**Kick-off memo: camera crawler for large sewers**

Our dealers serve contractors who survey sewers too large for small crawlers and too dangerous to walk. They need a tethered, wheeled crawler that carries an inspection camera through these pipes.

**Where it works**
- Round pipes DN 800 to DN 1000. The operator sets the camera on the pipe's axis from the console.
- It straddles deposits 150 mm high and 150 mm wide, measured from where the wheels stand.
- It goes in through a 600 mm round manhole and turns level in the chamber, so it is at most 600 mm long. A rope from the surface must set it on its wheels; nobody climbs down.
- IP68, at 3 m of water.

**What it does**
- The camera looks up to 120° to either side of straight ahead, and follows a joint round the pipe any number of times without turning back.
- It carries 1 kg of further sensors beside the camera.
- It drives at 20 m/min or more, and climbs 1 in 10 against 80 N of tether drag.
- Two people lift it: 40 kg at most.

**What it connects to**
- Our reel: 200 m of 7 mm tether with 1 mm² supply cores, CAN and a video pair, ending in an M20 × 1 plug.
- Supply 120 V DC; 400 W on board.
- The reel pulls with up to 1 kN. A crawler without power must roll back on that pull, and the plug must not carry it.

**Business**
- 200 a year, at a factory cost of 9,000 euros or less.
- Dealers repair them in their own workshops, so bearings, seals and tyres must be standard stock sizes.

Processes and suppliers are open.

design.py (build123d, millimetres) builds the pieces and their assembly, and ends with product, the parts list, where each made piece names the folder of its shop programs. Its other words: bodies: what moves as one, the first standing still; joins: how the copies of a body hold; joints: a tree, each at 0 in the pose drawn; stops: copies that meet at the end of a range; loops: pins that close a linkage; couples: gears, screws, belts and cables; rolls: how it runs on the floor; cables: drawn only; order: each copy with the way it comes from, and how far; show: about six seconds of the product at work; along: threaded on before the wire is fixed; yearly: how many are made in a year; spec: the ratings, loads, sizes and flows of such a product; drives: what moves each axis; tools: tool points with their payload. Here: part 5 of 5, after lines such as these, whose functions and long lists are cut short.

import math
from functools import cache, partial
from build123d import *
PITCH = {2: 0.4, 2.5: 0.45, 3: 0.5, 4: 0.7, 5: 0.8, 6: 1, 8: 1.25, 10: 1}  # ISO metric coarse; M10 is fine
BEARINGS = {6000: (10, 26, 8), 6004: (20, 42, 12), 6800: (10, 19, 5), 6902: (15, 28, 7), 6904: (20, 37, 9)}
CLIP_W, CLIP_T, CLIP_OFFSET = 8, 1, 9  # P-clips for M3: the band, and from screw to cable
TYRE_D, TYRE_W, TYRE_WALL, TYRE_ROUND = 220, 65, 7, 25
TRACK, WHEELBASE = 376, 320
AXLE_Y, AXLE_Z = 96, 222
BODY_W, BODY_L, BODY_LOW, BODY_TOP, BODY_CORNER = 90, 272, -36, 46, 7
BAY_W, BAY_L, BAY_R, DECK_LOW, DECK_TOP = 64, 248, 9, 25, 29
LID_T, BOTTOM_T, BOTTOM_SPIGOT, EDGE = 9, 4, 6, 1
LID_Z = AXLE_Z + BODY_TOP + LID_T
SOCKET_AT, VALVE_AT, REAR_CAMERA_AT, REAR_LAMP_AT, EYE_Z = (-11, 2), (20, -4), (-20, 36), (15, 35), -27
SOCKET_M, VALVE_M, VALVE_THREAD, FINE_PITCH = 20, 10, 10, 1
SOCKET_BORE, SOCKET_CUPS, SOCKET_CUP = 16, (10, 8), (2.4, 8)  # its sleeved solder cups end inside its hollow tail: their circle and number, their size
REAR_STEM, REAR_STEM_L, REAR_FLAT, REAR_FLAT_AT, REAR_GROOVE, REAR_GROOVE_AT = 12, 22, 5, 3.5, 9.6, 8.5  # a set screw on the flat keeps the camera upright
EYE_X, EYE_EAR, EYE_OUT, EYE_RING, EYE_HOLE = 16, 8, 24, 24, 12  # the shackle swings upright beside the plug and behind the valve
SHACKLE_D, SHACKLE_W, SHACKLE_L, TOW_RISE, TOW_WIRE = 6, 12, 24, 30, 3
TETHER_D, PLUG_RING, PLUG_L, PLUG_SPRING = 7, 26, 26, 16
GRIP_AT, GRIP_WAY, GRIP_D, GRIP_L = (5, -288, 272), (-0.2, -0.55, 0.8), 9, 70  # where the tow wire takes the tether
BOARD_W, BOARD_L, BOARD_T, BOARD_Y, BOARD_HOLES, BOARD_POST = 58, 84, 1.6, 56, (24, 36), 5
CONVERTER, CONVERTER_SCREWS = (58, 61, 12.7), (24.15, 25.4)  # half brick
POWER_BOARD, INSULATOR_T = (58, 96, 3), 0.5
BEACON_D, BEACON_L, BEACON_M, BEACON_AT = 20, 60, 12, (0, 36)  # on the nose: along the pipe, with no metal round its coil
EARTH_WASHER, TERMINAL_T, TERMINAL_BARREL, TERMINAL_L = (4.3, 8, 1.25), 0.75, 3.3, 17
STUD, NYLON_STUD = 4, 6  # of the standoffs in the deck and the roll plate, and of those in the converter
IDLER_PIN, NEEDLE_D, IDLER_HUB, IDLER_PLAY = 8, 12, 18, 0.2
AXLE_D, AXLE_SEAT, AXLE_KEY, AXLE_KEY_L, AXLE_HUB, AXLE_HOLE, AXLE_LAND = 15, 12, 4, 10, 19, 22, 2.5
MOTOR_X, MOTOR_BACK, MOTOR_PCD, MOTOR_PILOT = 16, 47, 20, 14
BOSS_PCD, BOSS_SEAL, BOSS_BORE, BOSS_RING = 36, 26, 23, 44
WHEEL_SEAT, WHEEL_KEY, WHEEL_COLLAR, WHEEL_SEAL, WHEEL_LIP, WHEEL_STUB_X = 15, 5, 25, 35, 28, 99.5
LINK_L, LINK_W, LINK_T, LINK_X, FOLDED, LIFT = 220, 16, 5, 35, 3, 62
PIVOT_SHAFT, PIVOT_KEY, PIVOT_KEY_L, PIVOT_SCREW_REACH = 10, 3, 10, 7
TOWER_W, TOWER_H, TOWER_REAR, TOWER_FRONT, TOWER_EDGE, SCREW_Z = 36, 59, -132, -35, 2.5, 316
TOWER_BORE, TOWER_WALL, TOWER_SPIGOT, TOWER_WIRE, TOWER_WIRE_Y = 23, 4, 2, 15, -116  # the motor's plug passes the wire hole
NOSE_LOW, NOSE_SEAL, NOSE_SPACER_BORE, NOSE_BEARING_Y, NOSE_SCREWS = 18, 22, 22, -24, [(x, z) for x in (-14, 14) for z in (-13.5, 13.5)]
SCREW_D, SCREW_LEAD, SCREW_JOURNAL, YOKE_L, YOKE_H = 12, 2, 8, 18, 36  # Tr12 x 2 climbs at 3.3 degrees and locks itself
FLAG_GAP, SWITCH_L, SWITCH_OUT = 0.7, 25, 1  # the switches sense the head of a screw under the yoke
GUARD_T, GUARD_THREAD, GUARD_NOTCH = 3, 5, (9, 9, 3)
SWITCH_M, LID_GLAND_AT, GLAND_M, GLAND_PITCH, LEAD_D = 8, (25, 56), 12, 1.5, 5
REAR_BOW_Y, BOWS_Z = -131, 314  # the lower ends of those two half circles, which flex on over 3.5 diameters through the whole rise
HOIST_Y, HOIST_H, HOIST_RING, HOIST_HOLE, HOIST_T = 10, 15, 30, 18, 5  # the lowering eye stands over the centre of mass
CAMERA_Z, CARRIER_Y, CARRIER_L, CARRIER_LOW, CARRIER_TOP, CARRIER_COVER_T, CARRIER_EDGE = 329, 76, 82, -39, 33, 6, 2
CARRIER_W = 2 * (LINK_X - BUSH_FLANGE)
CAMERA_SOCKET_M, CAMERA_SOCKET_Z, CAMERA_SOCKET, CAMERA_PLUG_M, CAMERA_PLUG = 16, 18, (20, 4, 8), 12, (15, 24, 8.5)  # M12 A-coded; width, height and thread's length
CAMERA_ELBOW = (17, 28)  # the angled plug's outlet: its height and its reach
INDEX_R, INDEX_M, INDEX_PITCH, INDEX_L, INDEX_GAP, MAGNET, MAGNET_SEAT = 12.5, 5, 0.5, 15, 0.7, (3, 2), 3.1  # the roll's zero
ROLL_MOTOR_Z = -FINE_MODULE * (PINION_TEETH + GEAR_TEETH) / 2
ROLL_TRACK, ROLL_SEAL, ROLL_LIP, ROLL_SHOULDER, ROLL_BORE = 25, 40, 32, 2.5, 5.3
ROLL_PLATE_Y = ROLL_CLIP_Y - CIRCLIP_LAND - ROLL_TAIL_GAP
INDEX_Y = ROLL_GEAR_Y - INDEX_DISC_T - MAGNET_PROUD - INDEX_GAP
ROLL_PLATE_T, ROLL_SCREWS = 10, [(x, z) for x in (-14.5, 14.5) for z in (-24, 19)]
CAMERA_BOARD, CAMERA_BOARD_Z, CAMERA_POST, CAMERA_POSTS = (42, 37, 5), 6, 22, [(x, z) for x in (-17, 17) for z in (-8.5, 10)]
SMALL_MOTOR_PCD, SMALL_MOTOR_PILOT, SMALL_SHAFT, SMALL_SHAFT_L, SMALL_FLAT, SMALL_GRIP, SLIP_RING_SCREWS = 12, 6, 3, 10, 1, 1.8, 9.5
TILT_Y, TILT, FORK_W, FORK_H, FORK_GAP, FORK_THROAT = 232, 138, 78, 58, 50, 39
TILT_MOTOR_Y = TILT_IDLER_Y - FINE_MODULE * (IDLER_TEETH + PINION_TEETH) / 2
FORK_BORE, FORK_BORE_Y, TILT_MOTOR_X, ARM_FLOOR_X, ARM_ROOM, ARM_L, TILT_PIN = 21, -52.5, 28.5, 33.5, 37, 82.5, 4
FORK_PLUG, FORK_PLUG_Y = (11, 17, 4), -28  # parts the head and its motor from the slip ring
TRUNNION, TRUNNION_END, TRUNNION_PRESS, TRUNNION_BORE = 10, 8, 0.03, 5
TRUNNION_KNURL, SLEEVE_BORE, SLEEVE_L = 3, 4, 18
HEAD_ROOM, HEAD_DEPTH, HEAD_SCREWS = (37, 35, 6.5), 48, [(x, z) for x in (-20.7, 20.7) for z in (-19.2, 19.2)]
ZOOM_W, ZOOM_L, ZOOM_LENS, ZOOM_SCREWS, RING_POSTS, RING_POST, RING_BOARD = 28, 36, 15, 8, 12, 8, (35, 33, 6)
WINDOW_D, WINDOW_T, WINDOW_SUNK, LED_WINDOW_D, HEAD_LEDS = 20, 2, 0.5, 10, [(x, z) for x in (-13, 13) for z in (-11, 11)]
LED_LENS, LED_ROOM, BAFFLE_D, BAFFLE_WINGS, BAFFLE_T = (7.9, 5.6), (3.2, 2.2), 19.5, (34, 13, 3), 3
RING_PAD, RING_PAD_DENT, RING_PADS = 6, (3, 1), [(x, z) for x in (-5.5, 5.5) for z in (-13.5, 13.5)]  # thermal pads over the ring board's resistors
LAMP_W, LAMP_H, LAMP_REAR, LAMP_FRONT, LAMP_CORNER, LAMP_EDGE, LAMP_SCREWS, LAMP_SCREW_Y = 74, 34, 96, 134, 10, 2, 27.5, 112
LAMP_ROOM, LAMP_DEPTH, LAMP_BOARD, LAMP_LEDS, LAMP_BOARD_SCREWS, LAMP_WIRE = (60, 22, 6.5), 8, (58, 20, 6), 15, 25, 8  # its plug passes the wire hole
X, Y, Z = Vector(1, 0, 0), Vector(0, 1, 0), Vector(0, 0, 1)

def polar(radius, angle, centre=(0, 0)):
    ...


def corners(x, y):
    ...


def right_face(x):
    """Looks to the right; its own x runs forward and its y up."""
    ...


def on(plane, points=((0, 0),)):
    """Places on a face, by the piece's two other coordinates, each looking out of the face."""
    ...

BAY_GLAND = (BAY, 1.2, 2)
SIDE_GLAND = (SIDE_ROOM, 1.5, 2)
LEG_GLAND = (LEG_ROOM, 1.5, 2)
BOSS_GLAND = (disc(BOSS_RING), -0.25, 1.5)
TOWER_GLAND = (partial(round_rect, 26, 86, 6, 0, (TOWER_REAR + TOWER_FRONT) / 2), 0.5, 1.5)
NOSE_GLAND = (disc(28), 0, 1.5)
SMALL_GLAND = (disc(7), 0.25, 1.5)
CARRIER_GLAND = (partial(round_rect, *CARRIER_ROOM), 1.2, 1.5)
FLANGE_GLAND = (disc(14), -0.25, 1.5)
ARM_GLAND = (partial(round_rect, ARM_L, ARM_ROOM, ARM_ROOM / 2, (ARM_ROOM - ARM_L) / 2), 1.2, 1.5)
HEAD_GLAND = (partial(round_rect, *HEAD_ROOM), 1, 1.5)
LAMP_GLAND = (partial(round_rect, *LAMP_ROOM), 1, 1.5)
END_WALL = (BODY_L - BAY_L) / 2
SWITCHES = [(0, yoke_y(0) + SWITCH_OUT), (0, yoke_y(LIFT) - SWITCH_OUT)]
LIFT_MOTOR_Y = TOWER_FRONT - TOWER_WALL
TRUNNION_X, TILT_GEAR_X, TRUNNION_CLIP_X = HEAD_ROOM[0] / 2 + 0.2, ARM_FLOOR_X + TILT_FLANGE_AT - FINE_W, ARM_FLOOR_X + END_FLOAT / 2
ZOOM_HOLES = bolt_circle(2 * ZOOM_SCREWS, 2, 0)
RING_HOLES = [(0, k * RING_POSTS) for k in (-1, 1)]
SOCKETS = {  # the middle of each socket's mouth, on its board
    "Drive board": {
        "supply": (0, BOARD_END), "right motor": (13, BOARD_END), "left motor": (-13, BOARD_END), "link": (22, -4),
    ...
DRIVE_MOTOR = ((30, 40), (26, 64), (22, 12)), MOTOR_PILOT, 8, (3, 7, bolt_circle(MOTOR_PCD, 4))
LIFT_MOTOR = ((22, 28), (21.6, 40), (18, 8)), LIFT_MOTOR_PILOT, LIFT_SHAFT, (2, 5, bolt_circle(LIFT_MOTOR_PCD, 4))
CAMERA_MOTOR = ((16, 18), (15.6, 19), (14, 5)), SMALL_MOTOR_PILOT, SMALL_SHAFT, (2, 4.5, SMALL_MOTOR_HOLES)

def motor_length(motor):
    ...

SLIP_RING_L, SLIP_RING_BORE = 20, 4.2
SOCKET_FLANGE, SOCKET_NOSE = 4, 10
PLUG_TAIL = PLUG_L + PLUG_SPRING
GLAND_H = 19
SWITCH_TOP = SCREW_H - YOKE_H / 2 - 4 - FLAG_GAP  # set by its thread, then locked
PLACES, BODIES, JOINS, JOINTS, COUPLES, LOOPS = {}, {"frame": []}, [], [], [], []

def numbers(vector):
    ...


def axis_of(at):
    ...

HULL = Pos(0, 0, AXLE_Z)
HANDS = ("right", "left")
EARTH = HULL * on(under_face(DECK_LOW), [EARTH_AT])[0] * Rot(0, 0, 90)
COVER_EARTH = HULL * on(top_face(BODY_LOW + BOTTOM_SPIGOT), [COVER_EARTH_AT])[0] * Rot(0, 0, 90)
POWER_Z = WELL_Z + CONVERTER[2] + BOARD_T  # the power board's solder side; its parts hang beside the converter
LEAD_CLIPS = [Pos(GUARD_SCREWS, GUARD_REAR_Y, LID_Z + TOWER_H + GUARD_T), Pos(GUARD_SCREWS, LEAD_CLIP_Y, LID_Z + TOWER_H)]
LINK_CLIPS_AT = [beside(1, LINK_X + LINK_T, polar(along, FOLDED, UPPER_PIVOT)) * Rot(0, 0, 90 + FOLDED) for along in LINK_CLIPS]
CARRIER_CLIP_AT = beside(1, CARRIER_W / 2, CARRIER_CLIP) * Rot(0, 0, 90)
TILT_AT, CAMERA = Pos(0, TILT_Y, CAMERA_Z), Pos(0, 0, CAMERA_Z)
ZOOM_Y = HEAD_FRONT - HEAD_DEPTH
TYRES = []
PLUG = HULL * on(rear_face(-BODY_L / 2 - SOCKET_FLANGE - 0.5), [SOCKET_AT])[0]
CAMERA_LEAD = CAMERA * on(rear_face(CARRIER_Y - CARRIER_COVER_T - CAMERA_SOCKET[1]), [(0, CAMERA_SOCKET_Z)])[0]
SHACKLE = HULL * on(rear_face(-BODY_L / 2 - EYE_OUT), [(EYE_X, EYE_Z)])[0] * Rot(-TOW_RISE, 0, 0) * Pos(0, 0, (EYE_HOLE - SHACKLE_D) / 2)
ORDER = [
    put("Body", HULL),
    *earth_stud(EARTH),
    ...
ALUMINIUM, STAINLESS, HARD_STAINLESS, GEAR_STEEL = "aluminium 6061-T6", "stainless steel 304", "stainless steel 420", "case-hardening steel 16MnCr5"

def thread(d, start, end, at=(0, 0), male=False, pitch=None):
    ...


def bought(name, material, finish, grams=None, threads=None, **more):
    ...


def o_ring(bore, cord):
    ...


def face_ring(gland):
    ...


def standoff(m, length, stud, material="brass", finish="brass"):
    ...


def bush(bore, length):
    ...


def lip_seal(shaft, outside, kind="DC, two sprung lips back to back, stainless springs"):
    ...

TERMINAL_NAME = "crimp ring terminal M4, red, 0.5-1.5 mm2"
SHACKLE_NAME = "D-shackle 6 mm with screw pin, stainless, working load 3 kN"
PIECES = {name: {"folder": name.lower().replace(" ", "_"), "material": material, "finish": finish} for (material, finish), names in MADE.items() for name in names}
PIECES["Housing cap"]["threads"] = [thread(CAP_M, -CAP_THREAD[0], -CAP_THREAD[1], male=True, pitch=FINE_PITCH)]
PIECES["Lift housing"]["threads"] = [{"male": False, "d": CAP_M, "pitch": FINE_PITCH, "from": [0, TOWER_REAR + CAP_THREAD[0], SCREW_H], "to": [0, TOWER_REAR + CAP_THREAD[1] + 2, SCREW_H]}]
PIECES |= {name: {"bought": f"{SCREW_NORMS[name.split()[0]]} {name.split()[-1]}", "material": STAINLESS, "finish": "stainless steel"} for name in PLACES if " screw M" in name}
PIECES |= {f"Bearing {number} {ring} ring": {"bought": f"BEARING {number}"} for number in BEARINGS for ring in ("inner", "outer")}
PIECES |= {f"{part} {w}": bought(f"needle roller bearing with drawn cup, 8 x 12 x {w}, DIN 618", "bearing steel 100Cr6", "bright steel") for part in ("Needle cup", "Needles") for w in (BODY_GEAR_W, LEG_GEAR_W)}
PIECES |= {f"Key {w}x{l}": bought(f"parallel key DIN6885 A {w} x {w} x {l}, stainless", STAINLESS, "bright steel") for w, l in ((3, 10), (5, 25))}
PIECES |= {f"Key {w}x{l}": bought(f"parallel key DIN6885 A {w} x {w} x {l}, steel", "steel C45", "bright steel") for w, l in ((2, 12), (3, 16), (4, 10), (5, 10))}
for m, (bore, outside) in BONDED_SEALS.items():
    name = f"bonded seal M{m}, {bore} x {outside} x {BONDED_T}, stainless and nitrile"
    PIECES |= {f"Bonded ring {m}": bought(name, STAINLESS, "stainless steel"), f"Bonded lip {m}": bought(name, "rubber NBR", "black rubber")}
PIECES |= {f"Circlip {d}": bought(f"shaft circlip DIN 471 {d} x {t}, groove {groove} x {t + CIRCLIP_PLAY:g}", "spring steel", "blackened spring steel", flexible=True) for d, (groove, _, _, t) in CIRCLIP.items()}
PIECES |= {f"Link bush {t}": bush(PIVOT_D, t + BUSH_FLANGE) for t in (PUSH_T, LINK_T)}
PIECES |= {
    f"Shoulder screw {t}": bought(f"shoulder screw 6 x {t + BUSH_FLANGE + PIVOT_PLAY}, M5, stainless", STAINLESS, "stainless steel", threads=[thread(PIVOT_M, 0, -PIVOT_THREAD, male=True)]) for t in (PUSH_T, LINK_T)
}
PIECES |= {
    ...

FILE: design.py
    "Zoom camera": bought("10x zoom camera module, 12 V 3 W", "ABS", "black plastic", 60, [*(thread(3, 0, 6, p) for p in ZOOM_HOLES), *(thread(2, ZOOM_L, ZOOM_L - 4, p) for p in RING_HOLES)]),
    "Rear camera": bought("rear camera with 12 mm stem, 12 V 1 W, IP68", ALUMINIUM, "#161c30 plastic", 12),
    "Rear lamp": bought("potted LED lamp, 24 V 2 W, IP68", ALUMINIUM, "aluminium", 10),
    "Fill valve": bought("tank valve M10 x 1 with its seal and cap", "brass", "nickel-plated", 25, [thread(VALVE_M, 0, -VALVE_THREAD, male=True)]),
    "Tether socket": bought("bulkhead socket M20 x 1 with its seal, 7 pins and earth, 250 V 5 A, IP68", STAINLESS, "stainless steel", 50, [thread(SOCKET_M, 0, -END_WALL, male=True, pitch=FINE_PITCH), thread(SOCKET_M, SOCKET_FLANGE + SOCKET_NOSE, SOCKET_FLANGE, male=True, pitch=FINE_PITCH)]),
    "Tether plug": bought("straight tether plug M20 x 1 with aramid anchor and bend spring, 7 pins and earth, 250 V 5 A, IP68", STAINLESS, "stainless steel", 70, [thread(SOCKET_M, 0, SOCKET_NOSE - 0.5, pitch=FINE_PITCH)]),
    "Shackle": bought(SHACKLE_NAME, STAINLESS, "stainless steel", threads=[{"male": False, "d": SHACKLE_D, "pitch": PITCH[SHACKLE_D], "from": [-SHACKLE_W / 2, 0, 0], "to": [-SHACKLE_W / 2 - SHACKLE_D, 0, 0]}]),
    "Shackle pin": bought(SHACKLE_NAME, STAINLESS, "stainless steel", threads=[thread(SHACKLE_D, -SHACKLE_W / 2, -SHACKLE_W / 2 - SHACKLE_D, male=True)]),
    "Camera socket": bought("circular connector M12 A, 8 pins, panel, M16 x 1.5 with its seal and leads, 30 V 2 A, IP68", "brass", "nickel-plated", 18, [thread(CAMERA_SOCKET_M, 0, -CAMERA_SOCKET[2], male=True, pitch=GLAND_PITCH), thread(CAMERA_PLUG_M, CAMERA_SOCKET[1], CAMERA_SOCKET[1] - CAMERA_PLUG[2] - 0.5, pitch=FINE_PITCH)]),
    "Camera plug": bought("shielded circular cable plug M12 A, 8 pins, angled, 30 V 2 A, IP68", "brass", "nickel-plated", 30, [thread(CAMERA_PLUG_M, 0, -CAMERA_PLUG[2], male=True, pitch=FINE_PITCH)]),
    "Fork connector": bought("wire-to-wire connector, 12 ways, pitch 1.25, 1 A", "PA66", "white plastic", 1),
    "Index switch": bought("Hall sensor M5 x 0.5 x 15, 3 to 24 V", "brass", "nickel-plated", 3, [thread(INDEX_M, 0, INDEX_L, male=True, pitch=INDEX_PITCH)]),
    "Index magnet": {"bought": "MAGNET 3x2"},
    f"Cable clip {LEAD_D}": bought(f"nylon P-clip {LEAD_D} mm, {CLIP_W} wide, M3, black", "PA66", "black plastic"),
    "Cable gland": bought("brass cable gland M12 x 1.5, cable 3 to 6.5 mm, IP68", "brass", "nickel-plated", 15, [thread(GLAND_M, 0, -6, male=True, pitch=GLAND_PITCH)]),
    "Limit switch": bought("inductive proximity switch M8 x 1 x 25 with sealing nut, range 2 mm, 10 to 30 V, IP68", STAINLESS, "stainless steel", 12, [thread(SWITCH_M, 0, SWITCH_TOP - SWITCH_L, male=True, pitch=FINE_PITCH)]),
    "Converter": bought("isolated half-brick DC-DC converter with solder pins, 66 to 160 V in, 24 V 16.7 A out", ALUMINIUM, "black plastic", 115, [thread(3, 0, CONVERTER[2], p) for p in corners(*CONVERTER_SCREWS)]),
    "Nylon standoff": standoff(3, BOARD_POST, NYLON_STUD, "PA66", "white plastic"),
    "Beacon": bought("potted locating sonde 512 Hz, M12 x 1 with its seal, 24 V 1 W, IP68", "acetal (POM)", "black plastic", 45, [thread(BEACON_M, 0, -END_WALL, male=True, pitch=FINE_PITCH)]),
    "Window": bought(f"sapphire window {WINDOW_D} x {WINDOW_T}", "glass", "clear"),
    "LED window": bought(f"glass window {LED_WINDOW_D} x {WINDOW_T}", "glass", "clear"),
    "Thermal pad": bought(f"soft thermal gap pad {RING_PAD} x {RING_PAD} x {BAFFLE_T}, 5 W/m K, insulating, adhesive on one side", "silicone", "grey rubber"),
    "LED lens": bought("collimator lens 8 mm for a power LED, 60 degrees", "acrylic", "clear"),
    "Body idler pin": bought("hardened dowel pin 8 m6 x 16, steel, ISO 8734", "hardened steel, 60 HRC", "ground steel"),
    "Leg idler pin": bought("hardened dowel pin 8 m6 x 20 with M5 thread, ISO 8735", "hardened steel, 60 HRC", "ground steel", threads=[thread(5, 0, IDLER_PIN)]),
    "Tilt idler pin": {"bought": "ISO2338 4x10"},
    "Tilt stop pin": {"bought": "ISO2338 3x8"},
    "Roll dowel": {"bought": "ISO2338 3x12"},
    "Insert M3": {"bought": "INSERT M3x4"},
    "Bore circlip": bought("bore circlip DIN 472 37 x 1.5, groove 39 x 1.6", "spring steel", "blackened spring steel", flexible=True),
    "Disc spring": bought("disc spring DIN 2093 C, 25 x 12.2 x 0.7, 600 N", "spring steel 51CrV4", "phosphated, dark grey", flexible=True),
    **{name: bought("needle roller bearing with drawn cup, 10 x 14 x 10, DIN 618", "bearing steel 100Cr6", "bright steel") for name in ("Roll needle cup", "Roll needles")},
    "Wheel washer": bought("heavy washer DIN 6340 M8, 23 x 4, stainless", STAINLESS, "stainless steel"),
    "Shaft washer": bought("large washer ISO 7093 M4 x 12, stainless", STAINLESS, "stainless steel"),
    "Large washer": bought("large washer ISO 7093 M3 x 9, stainless", STAINLESS, "stainless steel"),
    "Contact washer": bought("toothed contact washer M4 x 8, stainless", STAINLESS, "stainless steel"),
    "Shim": bought("shim ring 6 x 12 x 0.5, stainless, DIN 988", STAINLESS, "stainless steel"),
    "Bearing shim": bought("shim ring 15 x 19 x 0.5, stainless", STAINLESS, "stainless steel"),
    "Trunnion washer": bought("shim ring 10 x 19 x 0.5, stainless", STAINLESS, "stainless steel"),
    "Ring terminal": bought(TERMINAL_NAME, "copper, tinned", "tin"),
    "Terminal sleeve": bought(TERMINAL_NAME, "PVC", "red plastic"),
    "Cable sleeve": bought(f"rubber cable sleeve {SLEEVE_BORE} x {TRUNNION_BORE}, {SLEEVE_L} long", "rubber CR", "black rubber"),
    "Standoff M2x8": standoff(2, RING_POST, 3),
    **{f"Standoff M3x{length}": standoff(3, length, stud) for length, stud in ((BOARD_POST, STUD), (CAMERA_POST, STUD))},
    "Pivot shaft bush": bush(PIVOT_SHAFT, 10),
    "End bush": bush(SCREW_JOURNAL, 10),
    "Boss seal": lip_seal(AXLE_D, BOSS_SEAL, "AS"),
    "Wheel seal": lip_seal(BEARINGS[6004][0], WHEEL_SEAL),
    "Screw seal": lip_seal(SCREW_D, NOSE_SEAL),
    "Roll seal": lip_seal(ROLL_TRACK, ROLL_SEAL),
    "Cap ring": o_ring(22, 1.5),
    "Trunnion ring": o_ring(10, 1.5),
    "Rear camera ring": o_ring(9, 1.5),
    **{f"{name} ring": face_ring(gland) for name, gland in {
        "Bay": BAY_GLAND, "Side": SIDE_GLAND, "Leg": LEG_GLAND, "Boss": BOSS_GLAND, "Housing": TOWER_GLAND, "Block": NOSE_GLAND, "Small": SMALL_GLAND,
        "Carrier": CARRIER_GLAND, "Flange": FLANGE_GLAND, "Arm": ARM_GLAND, "Head": HEAD_GLAND, "Lamp": LAMP_GLAND,
    }.items()},
}

# ---------------------------------------------------------------- wiring but for the tether and the camera lead
UP, DOWN, AHEAD, BACK, RIGHT, LEFT = Z, -Z, Y, -Y, X, -X
PLUG_H, LANE_H = DECK_TOP + BOARD_POST + BOARD_T + 3, BODY_TOP - 4  # of the plugs on the body's boards, and of the leads that pass over them


def cable(d, body, origin, *way, finish="black rubber"):
    """way holds (place, heading) from origin, and a body's name where the cable passes onto that body."""
    through = [[(*onto, body)[0], numbers((origin * Pos(place)).position), numbers((origin * Pos(heading)).position - origin.position)] for place, heading, *onto in way]
    return {"d": d, "finish": finish, "through": through}


def pair(d, apart, body, origin, *way):
    """Two wires side by side; apart leads from their middle to the red one."""
    # Behind the slip ring, encoder, video and serial wires run beside their pair and are left out
    return [cable(d, body, origin * Pos(apart * k), *way, finish=finish) for k, finish in ((1, "red plastic"), (-1, "black plastic"))]


def on_drive(socket):
    x, y = SOCKETS["Drive board"][socket]
    return x, y - BOARD_Y, PLUG_H


def on_control(socket):
    x, y = SOCKETS["Control board"][socket]
    return x, y + BOARD_Y, PLUG_H


def on_camera(socket, height=BOARD_T + 4):
    x, z = SOCKETS["Camera board"][socket]
    return x, ROLL_PLATE_Y - ROLL_PLATE_T - CAMERA_POST - height, z + CAMERA_BOARD_Z


def on_power(socket, out=0):
    """The power board lies face down; out counts from the socket's mouth."""
    x, y = SOCKETS["Power board"][socket]
    return x, -y - math.copysign(out, y), POWER_Z - BOARD_T - 4


def supply_cables():
    """The tether's leads rise in the duct and pass above the deck; the supply drops between the motors' cans, so no lead comes near a gear."""
    wire, earth = lambda d, *way: cable(d, "frame", HULL, *way), partial(cable, 1.8, "frame", HULL, finish="#7fae1f plastic")
    cups = lambda x, z: [((SOCKET_AT[0] + x, y, SOCKET_AT[1] + z), AHEAD) for y in (SOCKET_CUP[1] - BODY_L / 2, -BAY_L / 2)]
    lug, cover_lug = [(HULL.inverse() * stud * Pos(TERMINAL_L - 6, 0, EARTH_WASHER[2] + TERMINAL_BARREL / 2)).position for stud in (EARTH, COVER_EARTH)]
    roof = POWER_Z + BOARD_POST + INSULATOR_T
    # The bottom cover's three leads lie in loops: it comes down 55, where a hand reaches both plugs and a key the earth stud. The earth lead is the longest.
    live_loop = [((2, -18, roof + 1.7), BACK), ((9, -47, roof + 1.7), BACK), ((11, -65, -25), 3 * BACK + 2 * DOWN), ((-1, -78, -31), LEFT), (on_power("tether", 16), AHEAD)]
    earth_loop = [((9, -7, roof + 1.1), RIGHT + BACK), ((17, -30, roof + 1.1), BACK), ((28, -51, roof + 1.1), 3 * BACK + RIGHT), ((30, -60, -7), UP), ((30, -60, 4), UP), ((30, -66.5, 10.5), BACK), ((30, -73, 4), DOWN), ((26, -73, -19), DOWN)]
    rail_loop = [(on_power("supply", 16), AHEAD), ((1, 78, -31), LEFT), ((-12, 65, -24), 3 * BACK + 2 * UP), ((-8, 46, roof + 2.2), BACK), ((-2, 16, roof + 2.2), BACK)]
    return [
        earth(*cups(-2.5, 5), ((-15.2, -117, 13.5), UP), (lug - Y * 12, AHEAD), (lug, AHEAD)),
        earth(*cups(-5, 3.5), ((-19, -118.5, 12), 2 * UP + LEFT), ((-26.3, -117.4, 24), 2 * UP + LEFT), ((-30.8, -106, 32.8), AHEAD), ((-30.8, -18, 32.8), AHEAD), ((-28.5, -5, 33), AHEAD),
              ((-27, 2, 25), DOWN), ((-20, -2.5, 16.5), 2 * RIGHT + BACK + DOWN / 2), ((-9, -4, 14.5), 4 * RIGHT + DOWN), ((0, -2.5, 5), DOWN), ((0.5, -2.5, -7), DOWN), *earth_loop, (cover_lug + Y * 7, BACK), (cover_lug, BACK)),
        wire(3, *cups(-5, 0), ((-18, -114.5, 12), 3 * UP + LEFT), ((-23.5, -115.5, 22), 2 * UP + LEFT), ((-28.5, -106, 30.9), 6 * AHEAD + LEFT), ((-29, -96, 30.7), AHEAD), ((-29, -12, 30.8), AHEAD),
             ((-20, -2, 28), 2 * RIGHT + DOWN), ((-8, -6, 18.5), RIGHT + DOWN), ((0, -6.5, 4), DOWN), ((0, -6.5, -5), DOWN), *live_loop, (on_power("tether"), AHEAD)),
        wire(3, *cups(-3.5, -3.5), ((-18, -110, 10), 4 * UP + LEFT), ((-22.5, -108, 27), 3 * UP + LEFT), ((-30.3, -95, 38), AHEAD), ((-30.3, -13, 37), AHEAD),
             ((-18, -1, 36.5), RIGHT), (on_control("tether"), AHEAD)),
        wire(4, (on_power("supply"), AHEAD), *rail_loop, ((0, 2.5, -2), UP), ((0, 2, DECK_LOW), UP), (on_drive("supply"), BACK)),
    ]


def hull_cables():
    wire, wires = lambda d, *way: cable(d, "frame", HULL, *way), partial(pair, 1.2, X * 0.62, "frame", HULL)
    wall, tail = -BAY_L / 2, AXLE_Y - MOTOR_BACK - motor_length(DRIVE_MOTOR) + 6
    encoder, switch = DRIVE_MOTOR[0][-1][0] / 2, BODY_TOP + LID_T + SWITCH_TOP - SWITCH_L
    return [
        wire(3, ((REAR_CAMERA_AT[0], REAR_STEM_L - BODY_L / 2, REAR_CAMERA_AT[1]), AHEAD), ((-27, -94, LANE_H), AHEAD), ((-27, -12, LANE_H), AHEAD), (on_control("rear camera"), AHEAD)),
        *wires(((REAR_LAMP_AT[0], wall, REAR_LAMP_AT[1]), AHEAD), (on_drive("rear lamp"), AHEAD)),
        wire(3, ((MOTOR_X, tail, encoder), UP), ((MOTOR_X, tail + 11, 20.5), AHEAD), ((15, -7, 20), AHEAD), ((14, 3.5, DECK_TOP), UP), ((13, -7, PLUG_H), BACK), (on_drive("right motor"), BACK)),
        wire(3, ((-MOTOR_X, -tail, encoder), UP), ((-MOTOR_X, -tail - 11, 20.5), BACK), ((-15, 11, 19), BACK), ((-14, 0, DECK_TOP), UP), (on_drive("left motor"), BACK)),
        *wires(((-25, AXLE_Y + 13, 14), AHEAD + UP), ((-20, 114, DECK_LOW), UP), (on_control("right clutch"), BACK)),
        *wires(((25, -AXLE_Y - 13, 14), BACK + UP), ((20, -114, DECK_LOW), UP), (on_drive("left clutch"), AHEAD)),
        wire(3, ((BEACON_AT[0], -wall, BEACON_AT[1]), BACK), ((30, 98, LANE_H), BACK), ((30, -98, LANE_H), BACK), ((14, -112, 44), LEFT), (on_drive("beacon"), AHEAD)),
        wire(3, (on_drive("link"), AHEAD), ((24, -20, LANE_H), AHEAD), (on_control("link"), AHEAD)),
        # The lid's four leads lie in loops, so that it can be lifted to reach their plugs
        wire(2.5, ((0, LIFT_MOTOR_Y - motor_length(LIFT_MOTOR), SCREW_Z - AXLE_Z - 3), BACK + DOWN), ((0, TOWER_WIRE_Y - 4, SCREW_Z - AXLE_Z - 16), DOWN), ((0, TOWER_WIRE_Y - 2, BODY_TOP + 4), DOWN),
             ((-3, -106, 43), AHEAD), ((-12, -84, 43), LEFT), ((-21, -102, 43), BACK), ((-16, -111, 41), RIGHT), (on_drive("lift motor"), AHEAD)),
        wire(3, ((*SWITCHES[0], switch), DOWN + BACK), ((5, 26, 43), BACK), ((13, 18, 43), RIGHT), ((21, 27, 43), AHEAD), ((12, 37, 42), LEFT), (on_control("lower limit"), AHEAD)),
        wire(3, ((*SWITCHES[1], switch), DOWN + LEFT), ((-14, 7, 44), LEFT), ((-22, -1, 44), BACK), ((-12, -9, 44), RIGHT), ((4.5, 3, 42), AHEAD), (on_control("upper limit"), AHEAD)),
        wire(3, ((*LID_GLAND_AT, BODY_TOP + LID_T - 6), DOWN), ((14, 46, 43), LEFT), ((-4, 54, 43), AHEAD), ((8, 64, 42), RIGHT), (on_control("camera lead"), AHEAD)),
    ]


def outside_cables():
    along = lambda at, *lengths: [((at * Pos(0, 0, length)).position, axis_of(at)) for length in lengths]
    # The tow wire is the tail of a stainless mesh grip for 1.5 kN, which closes on the tether; its mesh is a plain sleeve
    grip = along(Plane(GRIP_AT, z_dir=GRIP_WAY).location, 0, GRIP_L)
    bight = ((-4, -248, 221), (0.15, -1, 0.1))  # the tether is longer than the tow wire, so its plug takes no pull
    tether = [*along(PLUG, PLUG_L, PLUG_TAIL), bight, *grip, ((-33, -388, 399), (-0.2, -0.65, 0.7)), ((-56, -575, 612), (-0.1, -0.7, 0.7))]
    tow = [*along(SHACKLE, SHACKLE_L + 1), (Vector(GRIP_AT) + Y * GRIP_D / 2, (0, -0.8, 0.6))]
    held = lambda at, way, body: [((at * Pos(CLIP_OFFSET, 0, CLIP_T + LEAD_D / 2)).position + way * k * CLIP_W / 2, way, body) for k in (-1, 1)]
    (x, y), clips = LID_GLAND_AT, [point for at in LEAD_CLIPS for point in held(at, BACK, "frame")]
    fixed = [((x, y, LID_Z - 6), UP), ((x, y, LID_Z + GLAND_H), UP), ((x - 2, y - 26, clips[0][0].Z + 1), BACK), *clips]
    on_link = [point for at in LINK_CLIPS_AT for point in held(at, Vector(0, *polar(1, FOLDED)), "right upper link")]
    on_carrier = held(CARRIER_CLIP_AT, BACK, "carrier")
    beyond = LINK_X + LINK_T + 2 * LEAD_D  # it crosses both pivots outside their screws, where the links cannot pinch it and its length stays the same
    half_circle = lambda top, way: Edge.make_tangent_arc(top, way, (beyond, top.Y, BOWS_Z))
    rear, front = half_circle(Vector(clips[-1][0].X, REAR_BOW_Y, clips[-1][0].Z), BACK), half_circle(on_carrier[0][0], AHEAD)
    rear_bow = [(rear @ (k / 4), rear % (k / 4)) for k in range(5)]
    front_bow = [(front @ (k / 4), -(front % (k / 4)), "carrier") for k in (3, 2, 1)]
    lift = [*rear_bow, *on_link, *front_bow, *on_carrier]
    outlet = CAMERA_LEAD * on(right_face(0), [(0, CAMERA_ELBOW[0])])[0]
    plug = [(place, -way, "carrier") for place, way in along(outlet, CAMERA_ELBOW[1], CAMERA_ELBOW[1] - 8)]
    bow = (plug[0][0] + Vector(15, 15, 6), 4 * BACK + DOWN, "carrier")
    return [
        cable(TETHER_D, "frame", Pos(), *tether, finish="#c8571f plastic"),
        cable(TOW_WIRE, "frame", Pos(), *tow, finish="stainless steel"),
        cable(GRIP_D, "frame", Pos(), *grip, finish="stainless steel"),
        cable(LEAD_D, "frame", Pos(), *fixed, *lift, bow, *plug),
    ]


def camera_cables():
    # Leads that pass a gland, a bore or the board's hole have crimped contacts, which are latched into their plugs afterwards
    fixed = partial(cable, 3, "carrier", CAMERA)
    back, motor, lamp = ROLL_PLATE_Y - ROLL_PLATE_T, motor_length(CAMERA_MOTOR), CARRIER_TOP + LAMP_H / 2
    rotor, arm, ring = back + 2 - TILT_Y, ARM_FLOOR_X + FORK_PLUG[2] / 2, ZOOM_Y + ZOOM_L + RING_POST
    index, board_y, rim = INDEX_Y - INDEX_L, back - CAMERA_POST, CAMERA_BOARD_Z + CAMERA_BOARD[1] / 2 + 1.2
    inlet, outlet = (FORK_PLUG_Y + k * FORK_PLUG[0] / 2 for k in (-1, 1))
    to_arm = [((0, rotor, 0), AHEAD), ((0, -67.5, 0), AHEAD), ((-7.5, -60.7, 0), LEFT), ((-26, -57, 0), LEFT), ((-arm, -46, 0), AHEAD), ((-arm, inlet, 0), AHEAD)]
    to_head = [((-arm, outlet, 0), AHEAD), ((-42.5, -5, 0), AHEAD), ((-TRUNNION_X - SLEEVE_L, 0, 0), RIGHT), ((-HEAD_ROOM[0] / 2 - 1, 0, 0), RIGHT, "head")]
    to_motor = [((-arm, outlet, 6), AHEAD), ((-arm, outlet + 4, 10), UP), ((-arm, outlet, 13), BACK), ((-arm, -44, 6), BACK + DOWN), ((-28, TILT_MOTOR_Y, 4), RIGHT), ((TILT_MOTOR_X - motor, TILT_MOTOR_Y, 4), RIGHT)]
    return [
        fixed(((0, CARRIER_Y - CARRIER_COVER_T + CAMERA_SOCKET[2], CAMERA_SOCKET_Z), AHEAD), (on_camera("camera lead"), AHEAD)),
        fixed(((0, ROLL_PLATE_Y - SMALL_GRIP - motor + 2.5, ROLL_MOTOR_Z + 7), UP), (on_camera("roll motor"), AHEAD)),
        cable(1.5, "carrier", CAMERA, ((0, index, INDEX_R), BACK), ((11, board_y + 8, 0), DOWN), ((10, board_y, -14.5), BACK), ((7, board_y - 12, -11), UP + LEFT), (on_camera("roll motor"), AHEAD)),
        fixed(((0, back - SLIP_RING_L, 0), BACK), ((0, board_y - 7, 0), BACK), ((0, board_y - 10.5, 3.5), UP), (on_camera("slip ring"), AHEAD)),
        *pair(1.2, X * 0.62, "carrier", CAMERA, ((0, LAMP_FRONT - LAMP_DEPTH, lamp), BACK), ((0, LAMP_SCREW_Y, lamp - 8), DOWN), ((0, LAMP_SCREW_Y, rim + 3), DOWN),
              ((-7, board_y + 6, rim - 1), BACK), ((-10, board_y - 2, rim), BACK), ((-9, board_y - 14, 16), DOWN + RIGHT), (on_camera("lamp", BOARD_T + 6), AHEAD)),
        *[wire for apart in (0.4, 1.2) for wire in pair(0.8, Z * apart, "fork", TILT_AT, *to_arm)],
        *pair(0.8, X * 0.8, "fork", TILT_AT, *to_arm),
        *pair(0.8, X * 0.4, "fork", TILT_AT, *to_motor),
        *pair(0.8, Z * 0.4, "fork", TILT_AT, *to_head, ((-ZOOM_W / 2, 0, 0), RIGHT, "head")),
        *pair(0.8, Z * 1.2, "fork", TILT_AT, *to_head, ((-16, 4, 0), AHEAD, "head"), ((SOCKETS["Ring board"]["ring light"][0] - 1, ring, 0), AHEAD, "head")),
    ]


# Supply: the console sends 120 V DC, up to 5 A, down the tether, with earth, CAN and balanced video. At the peak, 200 m of 1 mm2
# carry 4 A and leave 92 V. The console's latching stop button breaks that supply: the motors stop, the lift's screw holds, and the
# clutches let go, so that the reel, which holds the crawler by its tow wire, can draw it back. A watchdog stops the bridges when
# commands cease. Hull and bottom cover each have an earth wire and stud.
# The power board carries the converter, with its 120 V plug, fuse, surge diode, capacitors and bleeder. On the control board each of the tether's
# data cores passes a 250 V blocker and a clamp, so a short to the supply in tether or plug reaches no chip. Each CAN node has a crystal.
# Rails: 24 V 16.7 A from the power board's plug to the drive board, clamped against braking motors; all loads at their peaks take
# 14 A. From there by a 3 A fuse to the small loads and the link to the control board; 12 V 3 A from the control board's step-down
# converter to both cameras, the front lamps and the camera motors; 3.3 V 0.1 A on each controller.
#   drive motors, 3.6 A, 5.3 A peak     drive board U1, U2 (DRV8245, 12 A); their encoders to its timers, in the same leads;
#                                       the sensed current and the hull's temperature limit them to what the windings bear
#   lift motor, 1.2 A, 1.8 A peak       drive board U3 (DRV8871, 3.6 A); its encoder in the same lead
#   left and right clutch, 0.25 A       drive board Q1, control board Q1, each with its diode
#   beacon and rear lamp                drive board Q2, Q3
#   lift's two limit switches           control board's inputs, beside its inclinometer and pressure sensor
#   both cameras' video                 each with its own return to the control board's switches and line driver (THS4521)
#   roll and tilt motors, 0.3 A         camera board U1, U2 (DRV8871), by the camera lead; tilt and its encoder through the slip ring
#   roll's index, camera's pressure     camera board's inputs; at each start roll finds its index, and tilt a stop, at low current;
#                                       from there the encoders count, and tilt keeps 3 degrees short of its stops
#   front lamp 0.9 A, ring light 0.2 A  camera board Q1, Q2; ring light and zoom camera through the slip ring and the hollow trunnion
REEL_PULL = {"on": "Tow eye-1", "newtons": 1000, "way": [0, -1, 0], "at": [EYE_X, -BODY_L / 2 - EYE_OUT - EYE_HOLE / 2, AXLE_Z + EYE_Z]}
ROPE_PULL = {"on": "Lowering eye-1", "newtons": 630, "way": [0, 0, 1], "at": [0, HOIST_Y, LID_Z + TOWER_H + GUARD_T + HOIST_H + HOIST_HOLE / 2]}  # twice the weight
CABLES = [*outside_cables(), *supply_cables(), *hull_cables(), *camera_cables()]
product = {
    "name": "Sewer camera crawler on raised side gear cases",
    "yearly": 200,
    "pieces": PIECES,
    "bodies": BODIES,
    "joins": JOINS,
    "joints": JOINTS,
    "loops": LOOPS,
    "couples": COUPLES,
    "stops": [
        {"joint": "lift", "at": 0, "between": ["Lead nut-1", "End block-1"]},
        {"joint": "lift", "at": LIFT, "between": ["Yoke-1", "Bearing block-1"]},
        *[{"joint": "tilt", "at": k * TILT, "between": ["Tilt stop pin-1", "Arm cover-1"]} for k in (-1, 1)],
    ],
    "drives": [
        *[{"joint": f"{hand} front wheel", "by": [f"Drive motor-{k}", f"Drive motor shaft-{k}"], "rated": 8.5, "peak": 12.5, "speed": 224} for k, hand in enumerate(HANDS, 1)],
        {"joint": "lift", "by": ["Lift motor-1", "Lift motor shaft-1"], "rated": 14, "peak": 20, "speed": 5},
        {"joint": "camera roll", "by": ["Camera motor-2", "Camera motor shaft-2"], "rated": 1, "peak": 1.4, "speed": 30},
        {"joint": "tilt", "by": ["Camera motor-1", "Camera motor shaft-1"], "rated": 0.9, "peak": 1.3, "speed": 30},
    ],
    "tools": [{"on": "Carrier-1", "at": [-CARRIER_W / 2, CARRIER_Y + 38, CAMERA_Z + 14], "payload_kg": 1}],
    "rolls": {"along": [0, 1, 0], "wheels": TYRES, "driven_by": "right front wheel"},
    "cables": CABLES,
    "order": ORDER,
    "show": [
        {"move": {"right front wheel": -180, "left front wheel": -180}, "seconds": 1.5},
        {"move": {"lift": LIFT}, "seconds": 1.5},
        {"light": True, "move": {"tilt": 90}, "seconds": 1},
        {"move": {"camera roll": 360}, "seconds": 2},
        {"move": {"tilt": 0, "right front wheel": -360, "left front wheel": -360}, "seconds": 1.5},
    ],
    "spec": {"grams": 32000, "size": [TRACK + TYRE_W, WHEELBASE + TYRE_D, None], "volts": 120, "watts": 400, "ip": 68, "loads": [REEL_PULL, ROPE_PULL]},  # the mass is an estimate
}
